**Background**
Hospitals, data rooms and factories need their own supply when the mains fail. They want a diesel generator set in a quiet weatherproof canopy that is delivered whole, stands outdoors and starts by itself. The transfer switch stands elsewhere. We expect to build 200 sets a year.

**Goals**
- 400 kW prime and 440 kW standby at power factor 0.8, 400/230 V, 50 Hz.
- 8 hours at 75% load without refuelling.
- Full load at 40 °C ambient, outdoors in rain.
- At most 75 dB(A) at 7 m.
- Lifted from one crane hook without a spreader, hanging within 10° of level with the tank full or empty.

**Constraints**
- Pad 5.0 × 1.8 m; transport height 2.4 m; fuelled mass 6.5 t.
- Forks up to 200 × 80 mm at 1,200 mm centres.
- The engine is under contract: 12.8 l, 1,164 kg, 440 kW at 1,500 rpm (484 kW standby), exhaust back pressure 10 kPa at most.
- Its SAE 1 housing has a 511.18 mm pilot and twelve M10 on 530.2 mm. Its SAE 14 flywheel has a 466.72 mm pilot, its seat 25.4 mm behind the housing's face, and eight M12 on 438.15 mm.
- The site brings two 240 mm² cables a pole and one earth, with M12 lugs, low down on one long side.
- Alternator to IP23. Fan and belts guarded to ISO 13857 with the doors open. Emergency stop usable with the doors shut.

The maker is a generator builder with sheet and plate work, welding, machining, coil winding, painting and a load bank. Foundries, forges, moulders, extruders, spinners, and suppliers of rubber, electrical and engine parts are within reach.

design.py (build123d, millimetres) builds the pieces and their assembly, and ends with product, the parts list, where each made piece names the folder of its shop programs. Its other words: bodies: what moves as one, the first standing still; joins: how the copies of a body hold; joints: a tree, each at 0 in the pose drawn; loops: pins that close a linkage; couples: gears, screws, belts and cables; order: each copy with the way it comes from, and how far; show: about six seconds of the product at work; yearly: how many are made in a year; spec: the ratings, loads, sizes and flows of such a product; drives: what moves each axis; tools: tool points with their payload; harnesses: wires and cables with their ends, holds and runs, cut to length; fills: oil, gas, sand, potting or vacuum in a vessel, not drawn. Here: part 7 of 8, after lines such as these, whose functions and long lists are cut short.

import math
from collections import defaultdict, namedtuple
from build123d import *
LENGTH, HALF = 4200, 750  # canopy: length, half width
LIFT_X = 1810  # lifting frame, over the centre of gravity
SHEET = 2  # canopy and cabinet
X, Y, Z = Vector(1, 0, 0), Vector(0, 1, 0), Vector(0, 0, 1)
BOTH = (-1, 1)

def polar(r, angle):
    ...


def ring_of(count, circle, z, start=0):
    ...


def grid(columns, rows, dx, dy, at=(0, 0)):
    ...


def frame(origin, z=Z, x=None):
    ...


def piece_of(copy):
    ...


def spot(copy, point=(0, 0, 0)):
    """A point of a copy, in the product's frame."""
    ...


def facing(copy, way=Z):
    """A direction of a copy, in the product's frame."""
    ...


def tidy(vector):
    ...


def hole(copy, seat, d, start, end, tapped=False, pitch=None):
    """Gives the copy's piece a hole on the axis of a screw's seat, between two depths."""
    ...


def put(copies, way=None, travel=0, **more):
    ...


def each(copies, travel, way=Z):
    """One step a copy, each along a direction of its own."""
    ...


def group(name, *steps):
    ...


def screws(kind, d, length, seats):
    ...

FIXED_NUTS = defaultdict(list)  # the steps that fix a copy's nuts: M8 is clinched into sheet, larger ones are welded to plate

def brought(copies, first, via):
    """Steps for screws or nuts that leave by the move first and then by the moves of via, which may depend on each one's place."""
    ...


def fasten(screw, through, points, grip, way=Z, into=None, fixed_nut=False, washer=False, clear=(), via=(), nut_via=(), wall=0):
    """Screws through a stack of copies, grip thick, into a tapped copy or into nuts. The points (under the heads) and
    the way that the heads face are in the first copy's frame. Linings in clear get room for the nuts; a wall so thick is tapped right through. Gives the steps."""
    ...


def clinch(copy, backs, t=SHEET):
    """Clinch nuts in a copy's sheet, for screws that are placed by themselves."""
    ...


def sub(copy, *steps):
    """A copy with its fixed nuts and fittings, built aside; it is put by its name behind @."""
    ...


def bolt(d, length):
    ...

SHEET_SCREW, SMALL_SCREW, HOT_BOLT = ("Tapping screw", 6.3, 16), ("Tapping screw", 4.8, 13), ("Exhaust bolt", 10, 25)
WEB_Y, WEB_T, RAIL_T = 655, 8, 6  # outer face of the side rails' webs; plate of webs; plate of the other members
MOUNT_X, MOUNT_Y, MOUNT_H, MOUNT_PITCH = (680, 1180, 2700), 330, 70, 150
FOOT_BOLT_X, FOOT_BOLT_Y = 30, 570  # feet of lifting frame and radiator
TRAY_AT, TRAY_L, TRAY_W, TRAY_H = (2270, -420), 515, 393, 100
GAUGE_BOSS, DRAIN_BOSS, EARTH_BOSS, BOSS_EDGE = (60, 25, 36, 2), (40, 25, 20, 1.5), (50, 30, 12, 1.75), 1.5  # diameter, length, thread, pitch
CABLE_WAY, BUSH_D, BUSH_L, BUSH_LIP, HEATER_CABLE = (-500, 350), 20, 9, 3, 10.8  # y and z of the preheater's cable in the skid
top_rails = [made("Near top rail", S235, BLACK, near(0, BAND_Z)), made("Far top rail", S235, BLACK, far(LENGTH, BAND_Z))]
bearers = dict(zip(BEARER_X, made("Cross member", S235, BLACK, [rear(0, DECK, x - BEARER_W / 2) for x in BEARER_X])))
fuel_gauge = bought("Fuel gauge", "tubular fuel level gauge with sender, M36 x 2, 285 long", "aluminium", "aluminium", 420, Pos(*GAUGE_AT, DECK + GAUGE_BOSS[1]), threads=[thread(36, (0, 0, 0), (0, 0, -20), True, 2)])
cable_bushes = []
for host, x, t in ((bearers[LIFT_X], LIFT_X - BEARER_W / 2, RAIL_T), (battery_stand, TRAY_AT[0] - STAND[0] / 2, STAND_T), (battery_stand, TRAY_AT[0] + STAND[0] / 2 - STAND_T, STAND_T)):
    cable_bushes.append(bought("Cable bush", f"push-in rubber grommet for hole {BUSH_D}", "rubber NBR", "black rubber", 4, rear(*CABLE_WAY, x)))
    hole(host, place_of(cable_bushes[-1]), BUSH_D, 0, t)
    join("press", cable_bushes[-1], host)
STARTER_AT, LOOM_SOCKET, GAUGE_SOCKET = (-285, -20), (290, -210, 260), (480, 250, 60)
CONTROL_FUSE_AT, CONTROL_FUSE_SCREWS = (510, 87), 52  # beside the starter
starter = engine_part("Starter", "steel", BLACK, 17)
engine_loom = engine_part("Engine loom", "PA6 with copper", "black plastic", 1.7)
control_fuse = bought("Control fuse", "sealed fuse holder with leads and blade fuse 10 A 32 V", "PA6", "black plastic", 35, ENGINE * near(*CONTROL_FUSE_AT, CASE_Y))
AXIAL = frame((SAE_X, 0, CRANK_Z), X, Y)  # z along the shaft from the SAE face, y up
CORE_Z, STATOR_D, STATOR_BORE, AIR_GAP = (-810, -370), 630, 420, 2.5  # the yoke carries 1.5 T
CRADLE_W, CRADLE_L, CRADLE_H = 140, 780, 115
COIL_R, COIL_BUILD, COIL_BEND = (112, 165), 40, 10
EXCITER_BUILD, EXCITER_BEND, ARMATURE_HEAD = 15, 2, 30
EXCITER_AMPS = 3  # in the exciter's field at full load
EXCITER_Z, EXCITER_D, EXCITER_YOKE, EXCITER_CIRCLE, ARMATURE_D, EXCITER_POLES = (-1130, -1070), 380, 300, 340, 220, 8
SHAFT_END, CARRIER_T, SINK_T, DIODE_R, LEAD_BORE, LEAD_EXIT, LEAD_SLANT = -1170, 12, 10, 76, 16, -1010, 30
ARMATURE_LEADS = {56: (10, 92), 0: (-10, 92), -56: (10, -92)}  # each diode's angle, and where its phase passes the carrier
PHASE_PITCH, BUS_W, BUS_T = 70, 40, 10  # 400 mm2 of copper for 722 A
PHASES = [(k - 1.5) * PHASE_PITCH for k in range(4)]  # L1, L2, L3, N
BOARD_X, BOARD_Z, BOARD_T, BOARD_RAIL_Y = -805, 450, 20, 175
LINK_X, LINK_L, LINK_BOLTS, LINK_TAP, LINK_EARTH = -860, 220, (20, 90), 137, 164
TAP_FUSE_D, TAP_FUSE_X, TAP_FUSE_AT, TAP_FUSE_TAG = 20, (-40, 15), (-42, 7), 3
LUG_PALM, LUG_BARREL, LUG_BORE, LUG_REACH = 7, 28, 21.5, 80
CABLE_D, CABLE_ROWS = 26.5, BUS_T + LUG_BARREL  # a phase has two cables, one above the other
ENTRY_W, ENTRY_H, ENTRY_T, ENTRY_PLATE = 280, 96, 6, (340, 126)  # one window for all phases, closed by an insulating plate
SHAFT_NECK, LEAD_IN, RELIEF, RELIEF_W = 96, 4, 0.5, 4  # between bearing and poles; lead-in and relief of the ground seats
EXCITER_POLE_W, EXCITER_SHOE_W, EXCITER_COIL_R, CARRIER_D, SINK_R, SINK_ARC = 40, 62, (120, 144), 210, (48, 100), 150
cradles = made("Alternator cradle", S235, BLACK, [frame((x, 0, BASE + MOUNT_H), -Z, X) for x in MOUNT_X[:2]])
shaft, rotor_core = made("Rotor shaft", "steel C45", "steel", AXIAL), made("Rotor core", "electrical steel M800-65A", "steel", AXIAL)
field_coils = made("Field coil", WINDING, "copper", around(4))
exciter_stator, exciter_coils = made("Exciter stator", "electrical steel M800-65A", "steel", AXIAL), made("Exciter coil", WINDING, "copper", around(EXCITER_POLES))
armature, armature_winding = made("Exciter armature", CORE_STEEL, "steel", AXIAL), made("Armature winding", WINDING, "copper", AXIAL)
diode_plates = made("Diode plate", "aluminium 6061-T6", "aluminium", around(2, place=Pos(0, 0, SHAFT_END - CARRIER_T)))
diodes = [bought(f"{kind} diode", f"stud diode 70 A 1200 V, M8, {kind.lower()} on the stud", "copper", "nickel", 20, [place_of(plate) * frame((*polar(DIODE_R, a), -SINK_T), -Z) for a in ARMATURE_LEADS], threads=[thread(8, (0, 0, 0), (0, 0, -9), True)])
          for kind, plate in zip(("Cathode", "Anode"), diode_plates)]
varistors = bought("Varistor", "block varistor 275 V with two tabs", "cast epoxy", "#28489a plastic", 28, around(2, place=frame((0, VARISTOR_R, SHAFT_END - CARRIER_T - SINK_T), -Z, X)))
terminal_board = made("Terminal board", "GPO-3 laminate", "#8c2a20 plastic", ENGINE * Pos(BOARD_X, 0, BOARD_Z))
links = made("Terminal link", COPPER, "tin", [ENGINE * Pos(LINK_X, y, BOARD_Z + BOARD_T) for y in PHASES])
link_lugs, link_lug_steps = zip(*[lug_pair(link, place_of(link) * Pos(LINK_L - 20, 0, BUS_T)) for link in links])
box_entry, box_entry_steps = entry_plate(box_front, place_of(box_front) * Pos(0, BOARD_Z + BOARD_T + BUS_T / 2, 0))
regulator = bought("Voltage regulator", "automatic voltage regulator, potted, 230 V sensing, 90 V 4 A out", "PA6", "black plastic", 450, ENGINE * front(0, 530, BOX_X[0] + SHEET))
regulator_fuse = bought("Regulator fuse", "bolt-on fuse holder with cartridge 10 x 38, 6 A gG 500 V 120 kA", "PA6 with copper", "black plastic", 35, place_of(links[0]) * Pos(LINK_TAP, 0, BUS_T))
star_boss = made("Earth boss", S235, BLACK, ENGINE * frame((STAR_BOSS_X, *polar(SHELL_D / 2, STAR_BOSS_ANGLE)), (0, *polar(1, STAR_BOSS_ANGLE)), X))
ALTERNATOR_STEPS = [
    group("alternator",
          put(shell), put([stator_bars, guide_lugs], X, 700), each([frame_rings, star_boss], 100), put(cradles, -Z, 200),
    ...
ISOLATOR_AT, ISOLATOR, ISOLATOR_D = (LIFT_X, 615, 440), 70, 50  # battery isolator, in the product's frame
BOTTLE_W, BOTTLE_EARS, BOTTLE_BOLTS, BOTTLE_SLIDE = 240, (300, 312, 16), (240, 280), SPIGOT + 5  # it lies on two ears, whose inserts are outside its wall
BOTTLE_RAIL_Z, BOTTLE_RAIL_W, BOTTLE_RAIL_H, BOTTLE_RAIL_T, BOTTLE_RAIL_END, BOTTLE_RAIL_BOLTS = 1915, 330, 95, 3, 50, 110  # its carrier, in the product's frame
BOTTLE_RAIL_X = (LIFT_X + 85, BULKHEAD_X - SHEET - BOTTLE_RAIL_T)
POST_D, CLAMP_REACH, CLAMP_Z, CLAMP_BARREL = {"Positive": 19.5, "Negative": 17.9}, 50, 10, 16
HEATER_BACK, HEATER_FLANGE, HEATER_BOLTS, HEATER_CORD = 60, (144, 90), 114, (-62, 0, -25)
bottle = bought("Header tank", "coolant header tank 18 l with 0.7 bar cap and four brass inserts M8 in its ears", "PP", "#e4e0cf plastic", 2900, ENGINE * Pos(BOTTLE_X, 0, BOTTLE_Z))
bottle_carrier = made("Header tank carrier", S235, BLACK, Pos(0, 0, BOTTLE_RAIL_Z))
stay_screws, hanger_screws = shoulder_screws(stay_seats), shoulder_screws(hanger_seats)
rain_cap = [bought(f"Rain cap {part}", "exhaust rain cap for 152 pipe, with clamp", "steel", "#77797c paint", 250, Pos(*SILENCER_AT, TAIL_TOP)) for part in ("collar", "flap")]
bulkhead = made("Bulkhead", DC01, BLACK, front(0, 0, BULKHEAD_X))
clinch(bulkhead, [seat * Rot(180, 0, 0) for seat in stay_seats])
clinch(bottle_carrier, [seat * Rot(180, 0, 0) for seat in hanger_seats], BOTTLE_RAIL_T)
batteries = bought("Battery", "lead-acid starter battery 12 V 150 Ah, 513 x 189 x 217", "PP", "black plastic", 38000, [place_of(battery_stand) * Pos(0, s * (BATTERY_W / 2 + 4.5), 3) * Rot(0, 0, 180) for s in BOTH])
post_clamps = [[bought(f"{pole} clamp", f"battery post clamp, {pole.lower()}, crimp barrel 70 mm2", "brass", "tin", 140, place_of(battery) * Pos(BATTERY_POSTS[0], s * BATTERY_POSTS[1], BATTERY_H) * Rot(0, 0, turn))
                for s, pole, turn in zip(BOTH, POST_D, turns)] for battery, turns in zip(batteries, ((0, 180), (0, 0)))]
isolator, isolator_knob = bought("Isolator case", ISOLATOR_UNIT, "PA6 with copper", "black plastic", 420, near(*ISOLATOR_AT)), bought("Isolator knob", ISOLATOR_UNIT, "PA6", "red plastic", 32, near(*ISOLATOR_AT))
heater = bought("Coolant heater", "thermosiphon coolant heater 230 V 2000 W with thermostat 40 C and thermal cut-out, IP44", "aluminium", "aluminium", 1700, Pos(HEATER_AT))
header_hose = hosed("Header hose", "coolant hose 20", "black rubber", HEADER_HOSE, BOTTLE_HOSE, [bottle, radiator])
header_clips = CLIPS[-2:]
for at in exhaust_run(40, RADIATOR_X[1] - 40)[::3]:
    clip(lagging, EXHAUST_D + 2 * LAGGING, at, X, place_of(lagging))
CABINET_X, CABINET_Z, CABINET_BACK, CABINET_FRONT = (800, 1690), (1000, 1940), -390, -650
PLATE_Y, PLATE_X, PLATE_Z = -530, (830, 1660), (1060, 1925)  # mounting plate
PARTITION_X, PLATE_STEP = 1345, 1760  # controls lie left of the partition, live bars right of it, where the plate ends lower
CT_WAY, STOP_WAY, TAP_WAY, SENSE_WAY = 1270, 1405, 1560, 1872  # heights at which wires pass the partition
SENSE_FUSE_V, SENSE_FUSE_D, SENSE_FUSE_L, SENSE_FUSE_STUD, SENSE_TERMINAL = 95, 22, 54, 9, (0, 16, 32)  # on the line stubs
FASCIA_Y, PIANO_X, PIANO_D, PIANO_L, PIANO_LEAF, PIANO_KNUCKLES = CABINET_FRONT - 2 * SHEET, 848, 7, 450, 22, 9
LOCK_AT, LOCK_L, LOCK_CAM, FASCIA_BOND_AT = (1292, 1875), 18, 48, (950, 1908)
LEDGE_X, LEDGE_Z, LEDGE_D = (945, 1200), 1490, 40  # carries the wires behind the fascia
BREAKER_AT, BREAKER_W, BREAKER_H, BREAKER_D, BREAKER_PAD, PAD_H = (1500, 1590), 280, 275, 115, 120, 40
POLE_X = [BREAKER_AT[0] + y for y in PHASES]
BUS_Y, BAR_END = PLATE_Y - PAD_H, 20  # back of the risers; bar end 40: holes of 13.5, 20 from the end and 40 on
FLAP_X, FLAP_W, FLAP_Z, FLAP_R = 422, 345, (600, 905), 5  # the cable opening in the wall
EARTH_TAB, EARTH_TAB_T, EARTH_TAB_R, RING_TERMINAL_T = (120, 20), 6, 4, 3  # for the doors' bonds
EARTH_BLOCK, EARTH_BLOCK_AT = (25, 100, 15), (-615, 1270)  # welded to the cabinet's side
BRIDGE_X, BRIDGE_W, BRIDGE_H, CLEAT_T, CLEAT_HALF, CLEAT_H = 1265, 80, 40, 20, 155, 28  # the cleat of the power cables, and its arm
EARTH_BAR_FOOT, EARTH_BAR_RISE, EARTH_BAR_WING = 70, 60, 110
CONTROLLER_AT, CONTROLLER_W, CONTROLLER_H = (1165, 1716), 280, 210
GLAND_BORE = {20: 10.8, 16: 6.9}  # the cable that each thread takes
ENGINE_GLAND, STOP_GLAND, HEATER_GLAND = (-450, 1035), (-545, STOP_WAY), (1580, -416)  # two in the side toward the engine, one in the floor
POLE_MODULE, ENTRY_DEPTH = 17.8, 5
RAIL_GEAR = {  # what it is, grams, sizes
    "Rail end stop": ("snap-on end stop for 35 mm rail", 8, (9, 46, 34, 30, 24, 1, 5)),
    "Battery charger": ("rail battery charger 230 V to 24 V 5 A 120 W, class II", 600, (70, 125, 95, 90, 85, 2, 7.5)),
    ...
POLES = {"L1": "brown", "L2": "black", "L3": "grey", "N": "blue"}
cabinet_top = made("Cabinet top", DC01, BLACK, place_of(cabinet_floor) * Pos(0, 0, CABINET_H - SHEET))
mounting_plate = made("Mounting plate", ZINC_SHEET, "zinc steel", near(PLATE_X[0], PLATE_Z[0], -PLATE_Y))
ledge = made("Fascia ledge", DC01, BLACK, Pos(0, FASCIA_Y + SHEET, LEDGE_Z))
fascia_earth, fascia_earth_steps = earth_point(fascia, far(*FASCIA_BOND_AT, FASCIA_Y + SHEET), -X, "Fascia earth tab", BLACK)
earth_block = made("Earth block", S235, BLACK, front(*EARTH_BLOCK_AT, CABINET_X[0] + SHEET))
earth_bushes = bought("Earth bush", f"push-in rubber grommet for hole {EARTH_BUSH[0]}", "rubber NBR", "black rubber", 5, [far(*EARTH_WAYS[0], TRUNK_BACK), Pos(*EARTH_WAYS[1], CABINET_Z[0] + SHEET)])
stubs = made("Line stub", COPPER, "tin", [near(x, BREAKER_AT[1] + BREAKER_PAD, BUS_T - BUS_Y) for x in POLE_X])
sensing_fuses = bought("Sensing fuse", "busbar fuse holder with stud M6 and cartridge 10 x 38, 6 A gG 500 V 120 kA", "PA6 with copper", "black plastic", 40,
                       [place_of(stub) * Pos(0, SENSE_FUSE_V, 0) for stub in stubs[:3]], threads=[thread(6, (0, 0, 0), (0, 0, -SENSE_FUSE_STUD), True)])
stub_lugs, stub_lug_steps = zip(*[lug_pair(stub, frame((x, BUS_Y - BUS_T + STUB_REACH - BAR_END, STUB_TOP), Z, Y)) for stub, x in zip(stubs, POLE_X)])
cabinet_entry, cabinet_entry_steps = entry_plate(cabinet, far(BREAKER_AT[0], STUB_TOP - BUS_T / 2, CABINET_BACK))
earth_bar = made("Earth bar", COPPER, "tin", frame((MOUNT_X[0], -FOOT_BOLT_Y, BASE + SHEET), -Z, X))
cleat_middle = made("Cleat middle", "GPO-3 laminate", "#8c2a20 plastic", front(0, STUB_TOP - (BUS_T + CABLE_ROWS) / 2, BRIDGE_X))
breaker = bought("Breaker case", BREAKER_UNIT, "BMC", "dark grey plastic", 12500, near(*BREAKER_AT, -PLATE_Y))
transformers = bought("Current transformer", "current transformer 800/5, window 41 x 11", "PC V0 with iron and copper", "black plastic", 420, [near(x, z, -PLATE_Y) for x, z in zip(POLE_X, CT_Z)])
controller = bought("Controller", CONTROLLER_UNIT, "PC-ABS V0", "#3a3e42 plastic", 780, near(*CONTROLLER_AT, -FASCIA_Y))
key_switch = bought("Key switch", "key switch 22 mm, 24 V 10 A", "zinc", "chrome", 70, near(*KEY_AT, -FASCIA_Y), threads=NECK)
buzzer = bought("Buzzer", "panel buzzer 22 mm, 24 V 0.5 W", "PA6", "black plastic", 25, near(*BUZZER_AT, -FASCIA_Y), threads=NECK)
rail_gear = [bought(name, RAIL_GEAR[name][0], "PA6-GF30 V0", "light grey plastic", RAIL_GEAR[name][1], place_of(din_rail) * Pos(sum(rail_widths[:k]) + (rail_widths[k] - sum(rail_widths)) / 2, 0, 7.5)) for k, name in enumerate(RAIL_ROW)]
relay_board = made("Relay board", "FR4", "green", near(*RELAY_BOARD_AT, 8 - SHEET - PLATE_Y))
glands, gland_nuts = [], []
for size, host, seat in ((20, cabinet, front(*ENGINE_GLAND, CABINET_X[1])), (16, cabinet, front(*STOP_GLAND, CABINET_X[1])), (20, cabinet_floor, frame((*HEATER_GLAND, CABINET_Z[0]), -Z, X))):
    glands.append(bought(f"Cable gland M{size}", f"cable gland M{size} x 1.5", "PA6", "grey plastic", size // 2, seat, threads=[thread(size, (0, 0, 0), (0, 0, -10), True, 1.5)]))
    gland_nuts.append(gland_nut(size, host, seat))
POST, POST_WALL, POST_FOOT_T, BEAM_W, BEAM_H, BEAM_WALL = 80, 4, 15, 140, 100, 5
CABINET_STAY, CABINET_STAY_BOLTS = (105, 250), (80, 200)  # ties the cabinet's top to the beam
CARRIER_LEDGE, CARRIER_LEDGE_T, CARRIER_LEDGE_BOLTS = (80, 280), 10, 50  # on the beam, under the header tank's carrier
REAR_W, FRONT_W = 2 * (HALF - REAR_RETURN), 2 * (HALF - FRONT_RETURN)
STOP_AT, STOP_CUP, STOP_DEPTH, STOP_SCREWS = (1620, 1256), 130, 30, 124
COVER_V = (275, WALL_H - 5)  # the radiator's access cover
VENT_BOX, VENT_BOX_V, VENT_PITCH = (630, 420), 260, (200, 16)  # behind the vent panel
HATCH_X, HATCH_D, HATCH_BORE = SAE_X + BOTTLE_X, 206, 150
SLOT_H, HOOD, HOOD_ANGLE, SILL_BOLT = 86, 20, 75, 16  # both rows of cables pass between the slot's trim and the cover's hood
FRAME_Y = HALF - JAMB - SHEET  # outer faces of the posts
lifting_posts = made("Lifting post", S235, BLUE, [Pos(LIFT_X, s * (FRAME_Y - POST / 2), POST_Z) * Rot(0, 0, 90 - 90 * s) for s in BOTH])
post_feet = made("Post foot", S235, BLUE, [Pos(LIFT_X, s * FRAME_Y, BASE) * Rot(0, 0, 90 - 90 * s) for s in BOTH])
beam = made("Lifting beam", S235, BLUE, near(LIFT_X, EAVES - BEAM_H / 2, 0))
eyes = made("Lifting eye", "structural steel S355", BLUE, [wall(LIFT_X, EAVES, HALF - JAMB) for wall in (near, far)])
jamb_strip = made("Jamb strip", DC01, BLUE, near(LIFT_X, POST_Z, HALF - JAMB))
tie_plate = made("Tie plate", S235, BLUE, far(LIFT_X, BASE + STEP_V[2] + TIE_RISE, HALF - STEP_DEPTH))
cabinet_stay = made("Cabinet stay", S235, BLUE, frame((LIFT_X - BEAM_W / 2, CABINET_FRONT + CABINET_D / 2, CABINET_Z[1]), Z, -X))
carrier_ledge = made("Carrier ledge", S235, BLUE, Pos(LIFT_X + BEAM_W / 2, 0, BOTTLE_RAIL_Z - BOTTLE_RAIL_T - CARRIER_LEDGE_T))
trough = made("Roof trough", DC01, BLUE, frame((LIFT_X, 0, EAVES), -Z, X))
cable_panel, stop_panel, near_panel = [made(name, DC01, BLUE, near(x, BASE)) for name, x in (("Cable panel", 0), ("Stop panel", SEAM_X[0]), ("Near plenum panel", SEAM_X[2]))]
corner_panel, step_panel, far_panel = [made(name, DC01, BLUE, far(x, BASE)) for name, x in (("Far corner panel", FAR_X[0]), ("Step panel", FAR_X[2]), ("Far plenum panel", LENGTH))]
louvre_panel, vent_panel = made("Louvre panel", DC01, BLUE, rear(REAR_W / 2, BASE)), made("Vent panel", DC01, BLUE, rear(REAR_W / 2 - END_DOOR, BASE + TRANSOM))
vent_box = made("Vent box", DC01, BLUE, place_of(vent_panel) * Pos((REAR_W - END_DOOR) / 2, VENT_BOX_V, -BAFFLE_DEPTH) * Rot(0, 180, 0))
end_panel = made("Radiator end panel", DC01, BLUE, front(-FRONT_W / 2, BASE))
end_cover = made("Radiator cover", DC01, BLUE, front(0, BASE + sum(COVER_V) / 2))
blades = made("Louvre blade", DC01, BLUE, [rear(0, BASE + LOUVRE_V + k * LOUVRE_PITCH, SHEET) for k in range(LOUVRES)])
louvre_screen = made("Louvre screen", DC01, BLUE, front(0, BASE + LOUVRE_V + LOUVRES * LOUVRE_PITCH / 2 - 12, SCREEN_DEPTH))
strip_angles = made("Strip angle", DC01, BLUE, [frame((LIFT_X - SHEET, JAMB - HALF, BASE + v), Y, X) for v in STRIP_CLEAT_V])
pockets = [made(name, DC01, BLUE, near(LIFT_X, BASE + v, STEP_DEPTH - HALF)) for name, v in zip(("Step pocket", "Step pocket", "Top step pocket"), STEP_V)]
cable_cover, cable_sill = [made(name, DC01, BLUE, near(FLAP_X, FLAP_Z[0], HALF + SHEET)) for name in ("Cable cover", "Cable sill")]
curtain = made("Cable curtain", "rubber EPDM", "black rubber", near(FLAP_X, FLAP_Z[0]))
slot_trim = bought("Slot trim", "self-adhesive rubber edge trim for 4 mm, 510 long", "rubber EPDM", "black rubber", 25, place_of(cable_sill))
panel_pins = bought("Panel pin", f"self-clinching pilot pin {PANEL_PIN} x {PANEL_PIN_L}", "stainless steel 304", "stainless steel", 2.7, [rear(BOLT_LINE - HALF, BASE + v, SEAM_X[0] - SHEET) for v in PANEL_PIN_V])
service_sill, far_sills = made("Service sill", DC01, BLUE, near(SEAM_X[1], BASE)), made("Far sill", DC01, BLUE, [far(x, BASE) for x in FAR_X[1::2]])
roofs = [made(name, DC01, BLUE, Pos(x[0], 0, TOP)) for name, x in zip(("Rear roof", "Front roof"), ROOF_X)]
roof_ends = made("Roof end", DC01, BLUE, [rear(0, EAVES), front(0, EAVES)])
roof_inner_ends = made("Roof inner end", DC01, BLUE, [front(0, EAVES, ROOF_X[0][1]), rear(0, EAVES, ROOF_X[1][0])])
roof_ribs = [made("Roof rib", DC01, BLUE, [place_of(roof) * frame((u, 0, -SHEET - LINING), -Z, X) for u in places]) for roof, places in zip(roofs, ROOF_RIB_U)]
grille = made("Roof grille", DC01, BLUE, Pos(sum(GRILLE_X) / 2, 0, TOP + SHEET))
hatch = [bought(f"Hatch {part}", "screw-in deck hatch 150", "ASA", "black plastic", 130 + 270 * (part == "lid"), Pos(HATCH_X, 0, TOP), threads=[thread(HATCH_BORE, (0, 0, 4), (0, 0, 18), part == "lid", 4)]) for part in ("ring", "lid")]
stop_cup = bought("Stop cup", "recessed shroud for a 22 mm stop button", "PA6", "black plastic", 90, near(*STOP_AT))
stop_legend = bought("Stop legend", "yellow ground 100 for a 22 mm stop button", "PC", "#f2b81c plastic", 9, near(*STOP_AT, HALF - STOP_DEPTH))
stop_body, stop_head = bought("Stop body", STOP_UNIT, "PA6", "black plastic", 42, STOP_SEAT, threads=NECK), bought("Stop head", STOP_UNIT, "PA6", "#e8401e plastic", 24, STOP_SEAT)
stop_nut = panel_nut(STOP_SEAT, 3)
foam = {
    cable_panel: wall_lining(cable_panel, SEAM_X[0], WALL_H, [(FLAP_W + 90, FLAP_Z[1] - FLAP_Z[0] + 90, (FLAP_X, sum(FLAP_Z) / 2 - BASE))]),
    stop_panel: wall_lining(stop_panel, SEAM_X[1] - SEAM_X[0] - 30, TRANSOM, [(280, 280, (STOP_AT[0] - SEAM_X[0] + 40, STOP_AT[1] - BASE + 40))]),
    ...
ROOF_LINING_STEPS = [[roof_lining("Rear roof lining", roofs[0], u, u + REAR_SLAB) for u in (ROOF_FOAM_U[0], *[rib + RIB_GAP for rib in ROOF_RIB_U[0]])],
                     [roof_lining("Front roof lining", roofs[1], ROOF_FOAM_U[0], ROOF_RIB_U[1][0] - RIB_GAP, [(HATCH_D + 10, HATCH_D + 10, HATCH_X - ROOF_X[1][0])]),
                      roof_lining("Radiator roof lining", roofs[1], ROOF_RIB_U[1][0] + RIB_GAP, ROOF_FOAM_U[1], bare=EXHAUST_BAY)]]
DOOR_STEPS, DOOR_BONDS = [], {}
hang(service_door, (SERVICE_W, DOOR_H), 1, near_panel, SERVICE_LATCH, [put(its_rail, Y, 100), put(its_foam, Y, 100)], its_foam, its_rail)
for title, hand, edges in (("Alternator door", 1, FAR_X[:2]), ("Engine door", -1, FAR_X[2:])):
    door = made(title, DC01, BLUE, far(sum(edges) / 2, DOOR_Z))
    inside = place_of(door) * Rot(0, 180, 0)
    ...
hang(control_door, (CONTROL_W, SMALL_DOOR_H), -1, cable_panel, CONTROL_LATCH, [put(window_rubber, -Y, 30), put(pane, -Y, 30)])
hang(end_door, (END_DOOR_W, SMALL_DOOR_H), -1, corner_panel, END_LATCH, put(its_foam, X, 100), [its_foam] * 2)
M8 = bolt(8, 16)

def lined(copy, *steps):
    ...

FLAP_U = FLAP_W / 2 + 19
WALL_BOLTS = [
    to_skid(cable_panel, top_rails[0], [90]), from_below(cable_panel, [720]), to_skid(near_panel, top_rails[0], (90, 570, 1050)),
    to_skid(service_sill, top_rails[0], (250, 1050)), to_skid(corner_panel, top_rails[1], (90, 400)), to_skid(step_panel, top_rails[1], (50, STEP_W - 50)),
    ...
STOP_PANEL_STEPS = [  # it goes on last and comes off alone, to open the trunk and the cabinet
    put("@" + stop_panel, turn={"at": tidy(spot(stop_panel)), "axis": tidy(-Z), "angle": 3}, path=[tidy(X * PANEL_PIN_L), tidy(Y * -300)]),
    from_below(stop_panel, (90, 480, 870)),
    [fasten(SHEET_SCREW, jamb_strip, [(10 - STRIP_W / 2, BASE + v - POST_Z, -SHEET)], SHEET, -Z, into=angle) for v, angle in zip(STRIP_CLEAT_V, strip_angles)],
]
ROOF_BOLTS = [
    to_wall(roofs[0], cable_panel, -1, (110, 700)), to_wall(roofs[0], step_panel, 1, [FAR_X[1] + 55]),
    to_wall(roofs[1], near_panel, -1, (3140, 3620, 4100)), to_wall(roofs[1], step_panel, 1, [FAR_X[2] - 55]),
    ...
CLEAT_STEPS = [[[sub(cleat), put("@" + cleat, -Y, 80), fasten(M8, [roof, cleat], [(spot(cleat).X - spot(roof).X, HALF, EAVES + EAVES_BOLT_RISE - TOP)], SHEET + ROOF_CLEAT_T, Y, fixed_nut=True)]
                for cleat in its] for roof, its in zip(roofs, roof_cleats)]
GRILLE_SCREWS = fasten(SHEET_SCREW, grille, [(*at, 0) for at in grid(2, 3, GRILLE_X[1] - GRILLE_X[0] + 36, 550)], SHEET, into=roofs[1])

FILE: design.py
COVER_BOLTS = fasten(M8, [end_cover, end_panel], [(*at, SHEET) for at in grid(2, 3, FRONT_W - 70, (COVER_V[1] - COVER_V[0]) / 2 - 23)], 2 * SHEET, fixed_nut=True)
FLAP_BOLTS = [fasten(M8, [cable_cover, cable_panel], [(*at, 0) for at in [*grid(3, 1, FLAP_U, 0, (0, FLAP_Z[1] - FLAP_Z[0] + 22)), *grid(2, 1, 2 * FLAP_U, 0, (0, SLOT_H + 16))]], 2 * SHEET, fixed_nut=True),
              fasten(M8, [cable_sill, cable_panel], [(*at, 0) for at in grid(3, 1, FLAP_U, 0, (0, -SILL_BOLT))], 2 * SHEET, fixed_nut=True)]

CANOPY_STEPS = [
    group("lifting frame", put(beam), each(eyes, 50), put(lifting_posts, -Z, 50), put(post_feet, -Z, 50), each([jamb_strip, tie_plate], 50),
          each([cabinet_stay, carrier_ledge], 50, X), sub(trough), put("@" + trough, Z, 150)),
    put("@lifting frame", Z, 1700),
    [[fasten(bolt(12, 40), [foot, rail], [(s * 90, -22, POST_FOOT_T) for s in BOTH], POST_FOOT_T + RAIL_T, fixed_nut=True),
      fasten(bolt(12, 40), [foot, bearers[LIFT_X]], [(s * FOOT_BOLT_X, FOOT_BOLT_Y - FRAME_Y, POST_FOOT_T) for s in BOTH], POST_FOOT_T + RAIL_T, fixed_nut=True, via=[Z * 250, X * 200])]
     for foot, rail in zip(post_feet, top_rails)],
    fasten(bolt(8, 20), [cabinet_stay, cabinet_top], [(CABINET_STAY_BOLTS[0], s * CABINET_STAY_BOLTS[1] / 2, RAIL_T) for s in BOTH], RAIL_T + SHEET, fixed_nut=True),
    sub(bottle_carrier), put("@" + bottle_carrier, Z, 400),
    fasten(M8, bottle_carrier, [(spot(carrier_ledge).X + CARRIER_LEDGE_BOLTS, s * BOTTLE_RAIL_BOLTS, 0) for s in BOTH], BOTTLE_RAIL_T, into=carrier_ledge),
    fasten(M8, [bottle_carrier, bulkhead], [(BOTTLE_RAIL_X[1], s * BOTTLE_RAIL_BOLTS, BOTTLE_RAIL_END - 20) for s in BOTH], BOTTLE_RAIL_T + SHEET, -X, fixed_nut=True),
    put(hanger_screws, -Y, 18), put(header_hose, -X, 100), put(bottle, path=[tidy(X * -BOTTLE_SLIDE), tidy(Z * 400)]),
    fasten(M8, bottle_carrier, [(*at, -BOTTLE_RAIL_T) for at in grid(2, 2, *BOTTLE_BOLTS, (HATCH_X, 0))], BOTTLE_RAIL_T, -Z, into=bottle, wall=BOTTLE_EARS[2],
           via=lambda at: [Z * -BOTTLE_RAIL_H, Y * math.copysign(HALF, at.Y)]),
    put(header_clips, in_place="opened"),
    sub(cable_cover, put(curtain, Y, 30)),
    lined(cable_panel, each(panel_pins, 15), put(cable_sill, -Y, 30), put(slot_trim, -Y, 30), put("@" + cable_cover, -Y, 30), FLAP_BOLTS),
    lined(stop_panel, put(strip_angles, Y, 60), put(stop_cup, -Y, 60), fasten(("Button screw", 6, 16), [stop_cup, stop_panel], [(*at, 3) for at in grid(2, 2, STOP_SCREWS, STOP_SCREWS)], 3 + SHEET),
        put(stop_legend, -Y, 60), put([stop_body, stop_head], -Y, 100), put(stop_nut, Y, 60)),
    lined(near_panel), lined(far_panel), lined(corner_panel), sub(step_panel, put(pockets, -Y, 100)), sub(louvre_panel, put(blades, X, 100), put(louvre_screen, X, 100)), lined(end_panel),
    sub(vent_panel, put(vent_box, X, 100), put(foam[vent_box], path=[tidy(Z * VENT_BOX[1]), tidy(X * 100)])),
    [put("@" + panel, facing(panel), 300) for panel in (cable_panel, near_panel, step_panel, far_panel, louvre_panel, vent_panel, corner_panel, end_panel)],
    each([service_sill, far_sills], 100), WALL_BOLTS,
    [[sub(roof, each(ends, 80), FIXED_NUTS[ends[1]], put(its_ribs, -Z, 200), its_steps), put("@" + roof, Z, 300)]
     for roof, its_ribs, its_steps, *ends in zip(roofs, roof_ribs, zip(CLEAT_STEPS, ROOF_LINING_STEPS), roof_ends, roof_inner_ends)], ROOF_BOLTS,
    put([grille, hatch[0]], Z, 60), GRILLE_SCREWS, fasten(SMALL_SCREW, hatch[0], ring_of(4, HATCH_D - 18, 4, 45), 4, into=roofs[1]), put(hatch[1], Z, 40), put(rain_cap, Z, 40),
    lined(end_cover), put("@" + end_cover, X, 100), COVER_BOLTS, STOP_PANEL_STEPS, DOOR_STEPS,
]

# ================================================================ Wiring
# 400 V, 722 A, from the stator: leads, links, two cables of 240 mm2 a pole, stubs, breaker, risers, output bars, droppers.
# Earth: the star point to the alternator's frame, ahead of the breaker; the frame to the earth bar and to the skid, each 120 mm2;
#   the earth bar to the cabinet and its mounting plate, 70 mm2; the fascia and the large doors 6 mm2. All seats are bare metal.
# 24 V, 600 A for 10 s, from the batteries in series: 70 mm2 by way of the isolator to the starter's solenoid, and back from its frame.
# 24 V from the starter's terminal: fuse of 10 A beside it, engine loom, engine cable, terminal strip, fuse of 6.3 A on the relay board; from there
#   key switch and controller; stop button, start relay and starter; stop button, fuel relay and actuator; trip relay and shunt trip.
#   The senders for oil, coolant and fuel reach the controller by the engine cable; the controller sounds the buzzer.
# 400 V, 2 A, from a fuse of 6 A on each line stub: a sleeved run of its own to the sensing breaker, then every second pin of a plug of its own
#   on the controller; N from the breaker's tap. All wires in the cabinet are insulated for 500 V.
# 5 A from each current transformer: shorting terminals, which earth S2, and a second plug on the controller.
# 230 V, 6 A, from the site's mains by the conduit: terminal strip, charger's breaker, battery charger.
# 230 V, 10 A, from the site's mains by the conduit: heater's terminals, heater's breaker, heater cable, thermostat and element of the coolant heater.
# 230 V from N, and from L1 by a fuse of 6 A: voltage regulator; 60 V, 3 A to the exciter's field; on the rotor, six diodes give the hot poles 100 V, 48 A.
HARNESSES, TERMINAL_STEPS = [], []
POWER_BEND = 130  # mean radius of the two rows
POWER_RISING, POWER_CROSSING = 735, (420, 530, 640, 750)  # free lengths up to the cleat, and from it for each pole
LUG_MOUTH, CLAMP_MOUTH = (LUG_REACH, 0, LUG_BARREL / 2), (CLAMP_REACH, 0, CLAMP_Z)
BOND_X, BOND_Y, BOND_Z = MOUNT_X[0] - CRADLE_W / 2, 350, (600, 380)
EARTH_WIRE, CABINET_EARTH, DOOR_EARTH = [f"{mm2} mm2 flex green-yellow" for mm2 in (120, 70, 6)]
HEATER_AMPS = 8.7


def crimped(on, lug, mouth, mm2):
    """A cable's end in the barrel of a drawn lug or clamp."""
    return {"on": on, "drawn": lug, "by": "ring M12", "mm2": mm2, "at": tidy(spot(lug, mouth)), "out": tidy(facing(lug, X)), "fitted_in_place": True}


def ringed(on, d, at, way, out, via=()):
    """A ring terminal under a screw of its own, in the product's frame; the mounting plate has a clinch nut for it, and is wired on the bench."""
    screw = screws(*bolt(d, 16), frame(Vector(at) + way * RING_TERMINAL_T, way))
    if on == mounting_plate:
        clinch(on, [frame(Vector(at) - way * SHEET, -way)])
    else:
        hole(on, frame(at, way), d, 0, 18, True)
    (FIXED_NUTS[on] if on == mounting_plate else TERMINAL_STEPS).append(brought([screw], way * 18, via))
    return {"on": screw, "by": f"ring M{d}", "at": tidy(at), "out": tidy(out), "row": tidy(way)}


def passing(bush):
    return [tidy(spot(bush, (0, 0, z))) for z in (20, -25)]


def lead(name, start, way, end, **more):
    HARNESSES.append({"name": name, "ends": {"a": start, "b": end}, "runs": [["a", *way, "b"]], **more})


def wire(name, net, size, amps, start, way, end, **more):
    lead(name, start, way, end, wires=[[net, "a.1", "b.1", size, amps]], **more)

for k, (pole, colour) in enumerate(POLES.items()):
    for row, off in enumerate((CABLE_ROWS / 2, -CABLE_ROWS / 2)):
        x, y, low, high = spot(box_entry).X + ENTRY_T, PHASES[k], spot(box_entry).Z, spot(cabinet_entry).Z
        rising = [(x + u, y, low + POWER_BEND + v) for u, v in (polar(POWER_BEND - off, a) for a in (-90, -45, 0))]
        levelling = [(x + 2 * POWER_BEND + u, y, high - POWER_BEND + v) for u, v in (polar(POWER_BEND + off, a) for a in (180, 135))]
        radius = POLE_X[k] - BRIDGE_X - CLEAT_T / 2
        crossing = [(POLE_X[k] - radius + u, y - radius + v, high + off) for u, v in (polar(radius, a) for a in (60, 30, 0))]
        lead(f"Power {pole} {row + 1}", crimped(links[k], link_lugs[k][row], LUG_MOUTH, 240),
             [POWER_RISING, *map(tidy, rising + levelling), "cleat", POWER_CROSSING[k], *map(tidy, crossing), (POLE_X[k], CABINET_BACK, high + off)],
             crimped(stubs[k], stub_lugs[k][row], LUG_MOUTH, 240), holds={"cleat": {"by": cleat_middle, "at": (BRIDGE_X, y, high + off), "along": tidy(X)}},
             cables=[{"kind": "1x240 silicone cable", "d": CABLE_D, "from": "a", "to": "b", "cores": [[pole, "1", "1", colour, 361]]}])

wire("Frame bond", "PE", EARTH_WIRE, 0, ringed(cradles[0], 10, (BOND_X, BOND_Y, BOND_Z[0]), -X, Y), [390, (BOND_X - 20, BOND_Y + 140, sum(BOND_Z) / 2)],
     ringed(bearers[MOUNT_X[0]], 10, (BOND_X, BOND_Y, BOND_Z[1]), -X, Y, [Y * 100]))
wire("Neutral link", "N>PE", EARTH_WIRE, 0, ringed(links[3], 10, spot(links[3], (LINK_EARTH, 0, BUS_T)), Z, Y), [330, (805, 240, 1290)], ringed(star_boss, 12, spot(star_boss, (0, 0, EARTH_BOSS[1])), facing(star_boss), -X))
bar_studs = [ringed(earth_bar, 10, spot(earth_bar, (EARTH_BAR_FOOT + EARTH_BAR_WING - u, 0, -EARTH_BAR_RISE - BUS_T)), Z, out, [Y * -200]) for u, out in ((BAR_END, X), (BAR_END + 50, -X))]
block_studs = [ringed(earth_block, 10, spot(earth_block, (0, s * 30, EARTH_BLOCK[2])), X, out, [X * 40, Y * -100]) for s, out in zip(BOTH, (-Z, Y))]
wire("Alternator earth", "PE", EARTH_WIRE, 0, ringed(cradles[0], 10, (BOND_X + CRADLE_W, -240, 560), X, -Y, [X * 100, Z * -70]), [490, (850, -335, 540), *passing(earth_bushes[0])], bar_studs[0])
wire("Cabinet earth", "PE", CABINET_EARTH, 0, block_studs[0], [845, *passing(earth_bushes[1]), (700, -610, 640)], bar_studs[1])
wire("Plate earth", "PE", CABINET_EARTH, 0, {**block_studs[1], "after": block_studs[1]["on"]}, [135],
     ringed(mounting_plate, 8, (930, PLATE_Y, EARTH_BLOCK_AT[1] + 30), -Y, -X), after=rail_gear[0])
wire("Fascia bond", "PE", DOOR_EARTH, 0, ringed(mounting_plate, 8, (FASCIA_BOND_AT[0], PLATE_Y, FASCIA_BOND_AT[1]), -Y, -X), [270], fascia_earth, after=rail_gear[0])
for title, (on_door, on_wall) in DOOR_BONDS.items():
    wire(f"{title} bond", "PE", DOOR_EARTH, 0, on_door, [380], on_wall, after="@" + title.lower())
(outer_plus, outer_minus), (inner_plus, inner_minus) = [[crimped(battery, its, CLAMP_MOUTH, 70) for its in pair] for battery, pair in zip(batteries, post_clamps)]
wire("Battery link", "+12V", "70 mm2 flex red", 35, outer_plus, [165, (1935, TRAY_AT[1], 613)], inner_minus)  # 35 A of charge without end
isolator_in, isolator_out = [ringed(isolator, 10, spot(isolator, (s * ISOLATOR / 2, 0, -34)), X * s, out) for s, out in ((1, Y), (-1, Z))]
wire("Isolator feed", "BATTERY+", "70 mm2 flex red", 35, inner_plus, [204], isolator_in)
starter_plus = ringed(starter, 10, spot(starter, (390, STARTER_AT[0], STARTER_AT[1] + 100)), X, -Y)
wire("Starter feed", "+24V", "70 mm2 flex red", 35, isolator_out, [420, (1830, -450, 880)], starter_plus)
wire("Starter return", "0V", "70 mm2 flex black", 35, outer_minus, [480, (2160, -560, 700), (2060, -460, 840)], ringed(starter, 10, spot(starter, (520, STARTER_AT[0] - 35, STARTER_AT[1])), X, -Y))


def end_on(copy, by, at, out, row=None, **more):
    """A wire's end, given in its copy's frame."""
    return {"on": copy, "by": by, "at": tidy(spot(copy, at)), "out": tidy(facing(copy, out)), **({} if row is None else {"row": tidy(facing(copy, row))}), **more}


def on_shaft(*points):
    return [tidy((AXIAL * Pos(p)).position) for p in points]


def coil_end(coil, side):
    r, v, z = (140, 45, CORE_Z[0] - COIL_BEND - COIL_BUILD) if coil in field_coils else (132, 12, EXCITER_Z[0] - EXCITER_BEND - EXCITER_BUILD)
    return end_on(coil, "solder", (r, side * v, z), -Z)


def tied_to(on, at, out, along, d, **more):
    """A tie through two holes in a plate, round a bundle d across."""
    for s in BOTH:
        hole(on, frame(at + out.cross(along) * s * 7, out), 6, 0, BOARD_T if on == terminal_board else SHEET)
    return {"tie": on, "at": tidy(at + out * (d / 2)), "along": tidy(along), **more}


def tied(x, z, along, d):
    return tied_to(mounting_plate, Vector(x, PLATE_Y, z), -Y, along, d)


def breakout(x, z, along):
    return {"at": (x, PLATE_Y - 12, z), "along": tidy(along)}


def rail_end(gear, side, ways_on=0, **more):
    """Wires in the upper or lower terminals, about a point so many ways from the middle."""
    _, height, _, _, shoulder, _, pitch = RAIL_GEAR[piece_of(gear)][2]
    return end_on(gear, "ferrule", (ways_on * pitch, side * (height / 2 - ENTRY_DEPTH + 2), shoulder / 2), Y * side, X, pitch=pitch, **more)


def cable_ties(x, low):
    """For a cable that runs down the plate from the rail."""
    return {name: tied(x, z, Z, GLAND_BORE[20]) for name, z in (("high", 1600), ("middle", 1360), ("low", low))}


def through_gland(gland):
    return {"by": gland, "at": tidy(spot(gland, (0, 0, 7.5))), "along": tidy(facing(gland))}


def multicore(kind, d, *cores):
    return [{"kind": kind, "d": d, "from": "a", "to": "b", "cores": [[net, str(k + 1), str(k + 1), colour, amps] for k, (net, colour, amps) in enumerate(cores)]}]


def diode_pin(diode):
    inward = Y * -math.copysign(1, spot(diode).Y)
    return {"on": diode, "by": "solder", "at": tidy(spot(diode, (0, 0, 22)) + inward * 2), "out": tidy(inward), "after": "@rectifier"}


def branches(hold, **lengths):
    return [[hold, length, end] for end, length in lengths.items()]


wire("Control fuse feed", "+24V", "2.5 mm2 flex red", 5, {**starter_plus, "out": tidy(Y)}, [130], end_on(control_fuse, "lead", (-18, 0, 17), -X))
wire("Control feed", "+24V", "2.5 mm2 flex red", 5, end_on(control_fuse, "lead", (0, 15, 12), Y), [110], end_on(engine_loom, "lead", (CONTROL_FUSE_AT[0] + 20, -202, 190), -Y))
ROTOR_WIRE, FIELD_WIRE, ROTOR_WIRE_D, JUMPER_L, JUMPER_Z = "6 mm2 silicone white", "1.5 mm2 silicone", 5.5, 138, -905
on_varistors = {name: {"by": "glue", "on": its, "at": tidy(spot(its, (x, 8, 12 + ROTOR_WIRE_D / 2))), "along": tidy(facing(its, way)), "after": "@rectifier"}
                for name, its, x, way in zip(("first", "second"), varistors, (-10, 0), (Y, X))}
for k, (net, at) in enumerate(zip("UVW", ARMATURE_LEADS.values())):  # the middle phase's long loops are bonded to the varistors
    first, second = sorted((diodes[0][k], diodes[1][2 - k]), key=lambda diode: -spot(diode).Y * at[0])
    through, long = on_shaft((*at, SHAFT_END - CARRIER_T), (*at, SHAFT_END - CARRIER_T - SINK_T)), net == "V"
    HARNESSES.append({"name": f"Exciter phase {net}", "after": armature_winding, "holds": on_varistors if long else {},
                      "ends": {"a": end_on(armature_winding, "solder", (*at, EXCITER_Z[0] - ARMATURE_HEAD), -Z), "b": diode_pin(first), "c": diode_pin(second)},
                      "runs": [["a", 78, *through, "first", 92, "b"], ["b", 96, "second", 96, "c"]] if long else [["a", 82, *through, "b"], ["b", 82, "c"]],
                      "wires": [[net, "a.1", "b.1", ROTOR_WIRE, 39], [net, "b.1", "c.1", ROTOR_WIRE, 28]]})
for net, plate, s, coil, length in zip(("FIELD+", "FIELD-"), diode_plates, (1, -1), field_coils[1:3], (465, 505)):
    way = on_shaft((s * 20, 0, SHAFT_END - 36), (s * 3, 0, SHAFT_END - CARRIER_T), (s * 3, 0, LEAD_EXIT), (s * 3, 26, LEAD_EXIT + 45), (s * 3, 52, LEAD_EXIT + 90))
    wire(f"Rotor lead {net}", net, ROTOR_WIRE, 48, end_on(plate, "solder", (SINK_R[0], 0, 2 - SINK_T), -X, after="@rectifier"), [length, *way], coil_end(coil, s), after=coil)
for k in (2, 3, 0):  # the coils lie in series, wound to alternate hands; the rotor's jumpers are bonded to the shaft
    a, b, at = field_coils[k], field_coils[(k + 1) % 4], 90 * k + 45
    wire(f"{a} to the next", f"FIELD_{k + 1}", ROTOR_WIRE, 48, coil_end(a, 1), [JUMPER_L, "shaft", JUMPER_L], coil_end(b, -1), after=a,
         holds={"shaft": {"by": "glue", "on": shaft, "at": on_shaft((*polar((SHAFT_NECK + ROTOR_WIRE_D) / 2, at), JUMPER_Z))[0], "along": tidy(facing(shaft, polar(1, at + 90)))}})
for k in range(3, 2 + EXCITER_POLES):
    a, b = exciter_coils[k % EXCITER_POLES], exciter_coils[(k + 1) % EXCITER_POLES]
    wire(f"{a} to the next", f"EXCITER_{k - 2}", FIELD_WIRE + " white", EXCITER_AMPS, coil_end(a, 1), [100], coil_end(b, -1), after=a)
HARNESSES.append({
    "name": "Regulator",
    "ends": {"sense": end_on(regulator, "spade 6.3", (0, 30, 32), Z, X, pitch=12), "field": end_on(regulator, "spade 6.3", (0, -45, 20), -Y, X, pitch=12, after=regulator),
             "l1": end_on(regulator_fuse, "ferrule", (TAP_FUSE_X[0], *TAP_FUSE_AT), -X), "n": ringed(links[3], 6, spot(links[3], (LINK_TAP, 0, BUS_T)), Z, Y),
             "plus": coil_end(exciter_coils[2], 1), "minus": coil_end(exciter_coils[3], -1)},
    "holds": {"yoke": {"by": "glue", "on": exciter_stator, "at": on_shaft((0, EXCITER_D / 2 + 3.5, sum(EXCITER_Z) / 2))[0], "along": tidy(X)},
              **{name: tied_to(terminal_board, spot(terminal_board, (-20, s * 147, BOARD_T)), Z, X, 4.5) for name, s in (("near", -1), ("far", 1))}},
    "runs": [{"via": ["sense", 260, (610, -160, 1400), "near", 62, "l1"], "cover": "sleeve"}, {"via": ["sense", 260, (610, 160, 1400), "far", 125, "n"], "cover": "sleeve"},
             {"via": ["field", 380, *on_shaft((0, 340, -932), (0, 285, -1000), (0, 215, -1060)), "yoke"], "cover": "sleeve"}, *branches("yoke", plus=120, minus=180)],
    "wires": [["L1", "sense.1", "l1.1", FIELD_WIRE + " brown", 2], ["N", "sense.2", "n.1", FIELD_WIRE + " blue", 2],
              ["F+", "field.2", "plus.1", FIELD_WIRE + " red", EXCITER_AMPS], ["F-", "field.1", "minus.1", FIELD_WIRE + " black", EXCITER_AMPS]]})

_, charger_breaker, sensing_breaker, mains_charger, heater_breaker, _, heater_strip, strip, shorting, _ = rail_gear
SENDERS = ("OIL", "COOLANT", "LEVEL", "CHARGE")
HEAVY, LIGHT = "1.5 mm2 ", "0.75 mm2 "
LOOM_X, LOOM_Z, LOOM_Y = (853, 1290), 1878, FASCIA_Y + 25  # the panel's bundle rises on the right, passes over the rail, and comes down by the hinge to the fascia's ledge
SENSE_Z = LOOM_Z + 30
HARNESSES.append({
    "name": "Panel", "after": rail_gear[0],
    "ends": {**{ref: {"board": relay_board, "ref": ref} for ref in ("J1", "J2", "J4")}, "strip": rail_end(strip, 1),
             "float": rail_end(mains_charger, 1), "mains": rail_end(mains_charger, -1), "c6_in": rail_end(charger_breaker, 1), "c6_out": rail_end(charger_breaker, -1),
             "c2_out": rail_end(sensing_breaker, -1), "taps": end_on(breaker, "ferrule", (-BREAKER_W / 2, TAP_WAY - BREAKER_AT[1], 25), -X, Y, pitch=8),
             "ct_in": rail_end(shorting, -1), "ct_out": rail_end(shorting, 1),
             **{name: end_on(controller, f"pluggable 5.08 {ways}", (u, 10 - CONTROLLER_H / 2, -28), -Y, X) for name, ways, u in (("dc", 14, -45), ("volts", 7, 20), ("amps", 6, 65))},
             **{name: end_on(its, "ferrule", (0, -10.5, -36), -Y, Z, pitch=8) for name, its in (("key", key_switch), ("horn", buzzer))},
             **{f"ct{k + 1}": end_on(ct, "ferrule", (0, s * 20, 18), Y * s, X, pitch=10) for k, (ct, s) in enumerate(zip(transformers, (-1, 1, -1)))}},
    "holds": {"far": tied(1425, 1290, X, 7), "bars": tied(1365, CT_WAY, X, 9), "t1": tied(1325, CT_WAY, X, 9), "t2": tied(LOOM_X[1], 1350, Z, 9), "low": breakout(LOOM_X[1], 1390, Z),
              "t3": tied(1200, 1395, X, 9), "t4": tied(LOOM_X[1], 1500, Z, 13), "middle": breakout(LOOM_X[1], 1600, Z), "t5": tied(LOOM_X[1], 1650, Z, 17), "upper": breakout(LOOM_X[1], 1690, Z),
              "t6": tied(LOOM_X[1], 1790, Z, 14), "t7": tied(1220, LOOM_Z, X, 14), "right": breakout(1145, LOOM_Z, X), "t8": tied(1050, LOOM_Z, X, 17), "left": breakout(950, LOOM_Z, X),
              "t9": tied(LOOM_X[0], 1780, Z, 17), "foot": breakout(870, 1670, Z), "hinge": tied(890, 1620, Z, 15),
              **{name: tied_to(ledge, Vector(x, LOOM_Y, LEDGE_Z), Z, X, d, after="@fascia") for name, x, d in (("d1", 960, 16), ("d2", 1030, 15), ("d3", 1150, 12))}},
    "runs": [["far", 70, "bars", 42, "t1", 100, "t2", 43, "low", 115, "t4", 105, "middle", 52, "t5", 42, "upper", 105, "t6", 130, "t7", 80, "right", 100, "t8", 105, "left", 150, "t9", 120, "foot", 57, "hinge"],
             {"via": ["hinge", 310, "d1"], "cover": "spiral"}, ["d1", 75, "d2", 125, "d3"], ["low", 95, "t3", 95, "J1"],
             *branches("bars", ct1=65), *branches("far", ct2=57, ct3=135), *branches("middle", J2=125, J4=95, taps=85), *branches("upper", ct_in=145), *branches("right", ct_out=95, strip=95),
             *branches("left", float=75, c6_in=100), *branches("foot", mains=145, c2_out=90, c6_out=65), *branches("d2", key=70, dc=170), *branches("d3", volts=140, amps=165, horn=150)],
    "wires": [["+24V", "strip.1", "J1.1", HEAVY + "red", 5], ["0V", "strip.2", "J1.3", HEAVY + "black", 5], ["+24V", "float.1", "J1.2", HEAVY + "red", 5], ["0V", "float.2", "J1.4", HEAVY + "black", 5],
              ["START", "J1.5", "strip.3", HEAVY + "orange", 1], ["FUEL", "J1.6", "strip.4", HEAVY + "violet", 2],
              *[[net, f"strip.{k + 5}", f"dc.{k + 7}", LIGHT + "white", 0.1] for k, net in enumerate((*SENDERS, "REMOTE", "0V"))],
              ["FUSED", "J2.6", "key.1", LIGHT + "red", 0.4], ["KEYED", "key.2", "dc.6", LIGHT + "red", 0.4],
              *[[net, f"J2.{k + 1}", f"dc.{k + 1}", LIGHT + ("black" if net == "0V" else "white"), 0.2] for k, net in enumerate(("SAFE", "0V", "FUEL_IN", "START_IN", "TRIP_IN"))],
              ["HORN", "dc.13", "horn.1", LIGHT + "white", 0.1], ["0V", "dc.14", "horn.2", LIGHT + "black", 0.1],
              ["TRIP", "J4.1", "taps.2", LIGHT + "orange", 1], ["0V", "J4.2", "taps.3", LIGHT + "black", 1], ["N", "taps.1", "volts.7", HEAVY + "blue", 0.1],
              ["MAINS_L", "strip.11", "c6_in.1", HEAVY + "brown", 1], ["CHARGER_L", "c6_out.1", "mains.2", HEAVY + "brown", 1], ["MAINS_N", "strip.12", "mains.1", HEAVY + "blue", 1],
              *[its for k, (pole, colour) in enumerate(list(POLES.items())[:3], 1) for its in (
                  [f"SENSE_{pole}", f"c2_out.{k}", f"volts.{2 * k - 1}", HEAVY + colour, 0.1],
                  *[[f"CT{k}_S{n}", a, b, HEAVY + "grey", 4.5] for n, way in ((1, 2 * k - 1), (2, 2 * k)) for a, b in ((f"ct{k}.{n}", f"ct_in.{way}"), (f"ct_out.{way}", f"amps.{way}"))])]]})
HARNESSES.append({
    "name": "Sensing", "after": sensing_fuses[0],
    "ends": {"c2_in": rail_end(sensing_breaker, 1), **{pole: end_on(fuse, "ferrule", SENSE_TERMINAL, Y) for pole, fuse in zip(POLES, sensing_fuses)}},
    "holds": {"fork": {"at": (PARTITION_X + 15, PLATE_Y - 28, SENSE_WAY + 18), "along": tidy((X - Y).normalized())},
              "s1": tied(1310, SENSE_WAY + 20, X, 8), "s2": tied(1180, SENSE_Z, X, 8), "s3": tied(1030, SENSE_Z, X, 8)},
    "runs": [{"via": via, "cover": "sleeve"} for via in (*branches("fork", L1=100, L2=155, L3=225), ["fork", 60, "s1", 140, "s2", 155, "s3", 180, (960, PLATE_Y - 40, SENSE_Z - 15), "c2_in"])],
    "wires": [[f"FUSED_{pole}", f"{pole}.1", f"c2_in.{k}", HEAVY + colour, 0.1] for k, (pole, colour) in enumerate(list(POLES.items())[:3], 1)]})
lead("Engine cable", rail_end(strip, -1, -2, fitted_in_place=True), [155, "high", 250, "middle", 220, "low", 725, (1170, -550, 1050), (1400, -460, 1020), "gland", 295], end_on(engine_loom, "Deutsch 8", LOOM_SOCKET, -Y, X),
     holds={**cable_ties(1070, 1150), "gland": through_gland(glands[0])},
     cables=multicore("8x1.5 cable", GLAND_BORE[20], ("+24V", "red", 5), ("0V", "black", 5), ("START", "orange", 1), ("FUEL", "violet", 2), *[(net, "white", 0.1) for net in SENDERS]))
lead("Stop cable", {"board": relay_board, "ref": "J3"}, [125, "tie", 172, "beyond", 205, "gland", 305, (1750, -610, 1335)], end_on(stop_body, "ferrule", (10.5, 0, -36), X, Y, pitch=6),
     holds={"tie": tied(1330, STOP_WAY, X, GLAND_BORE[16]), "beyond": tied(1500, STOP_WAY, X, GLAND_BORE[16]), "gland": through_gland(glands[1])}, cables=multicore("2x1.5 cable", GLAND_BORE[16], ("FUSED", "brown", 3), ("SAFE", "blue", 3)))
lead("Gauge cable", end_on(fuel_gauge, "Deutsch 2", (0, 0, 40), Z, X), [700], end_on(engine_loom, "Deutsch 2", GAUGE_SOCKET, Y, X), cables=multicore("2x0.75 cable", 5.6, ("LEVEL", "brown", 0.1), ("0V", "blue", 0.1)))
wire("Heater supply", "HEATER_MAINS", "2.5 mm2 flex brown", HEATER_AMPS, rail_end(heater_strip, -1, -1.5), [65], rail_end(heater_breaker, -1), after=rail_gear[0])
wire("Heater link", "HEATER_L", "2.5 mm2 flex brown", HEATER_AMPS, rail_end(heater_breaker, 1), [65], rail_end(heater_strip, 1, -0.5), after=rail_gear[0])
lead("Heater cable", rail_end(heater_strip, -1, 0.5, fitted_in_place=True),
     [155, "high", 245, "middle", 285, "low", 695, (1050, -535, 1040), (1095, -480, 1020), (1250, HEATER_GLAND[1], 1040), (1500, HEATER_GLAND[1], 1075), "gland",
      795, (*HEATER_GLAND, 450), "g1", 435, "g2", 200, "g3", 385, (2550, CABLE_WAY[0], 370), (2580, CABLE_WAY[0], 470)],
     end_on(heater, "lead", HEATER_CORD, -X, Y),
     holds={**cable_ties(1040, 1085), "gland": through_gland(glands[2]), **{f"g{k + 1}": {"by": its, "at": tidy(spot(its, (0, 0, (BUSH_LIP - BUSH_L) / 2))), "along": tidy(X)} for k, its in enumerate(cable_bushes)}},
     cables=multicore("3x2.5 cable", HEATER_CABLE, ("HEATER_L", "brown", HEATER_AMPS), ("HEATER_N", "blue", HEATER_AMPS), ("PE", "green-yellow", 0)))
for harness in HARNESSES:  # the rest are laid before the covers go on
    harness.setdefault("after", TERMINAL_STEPS[-1]["put"][0])
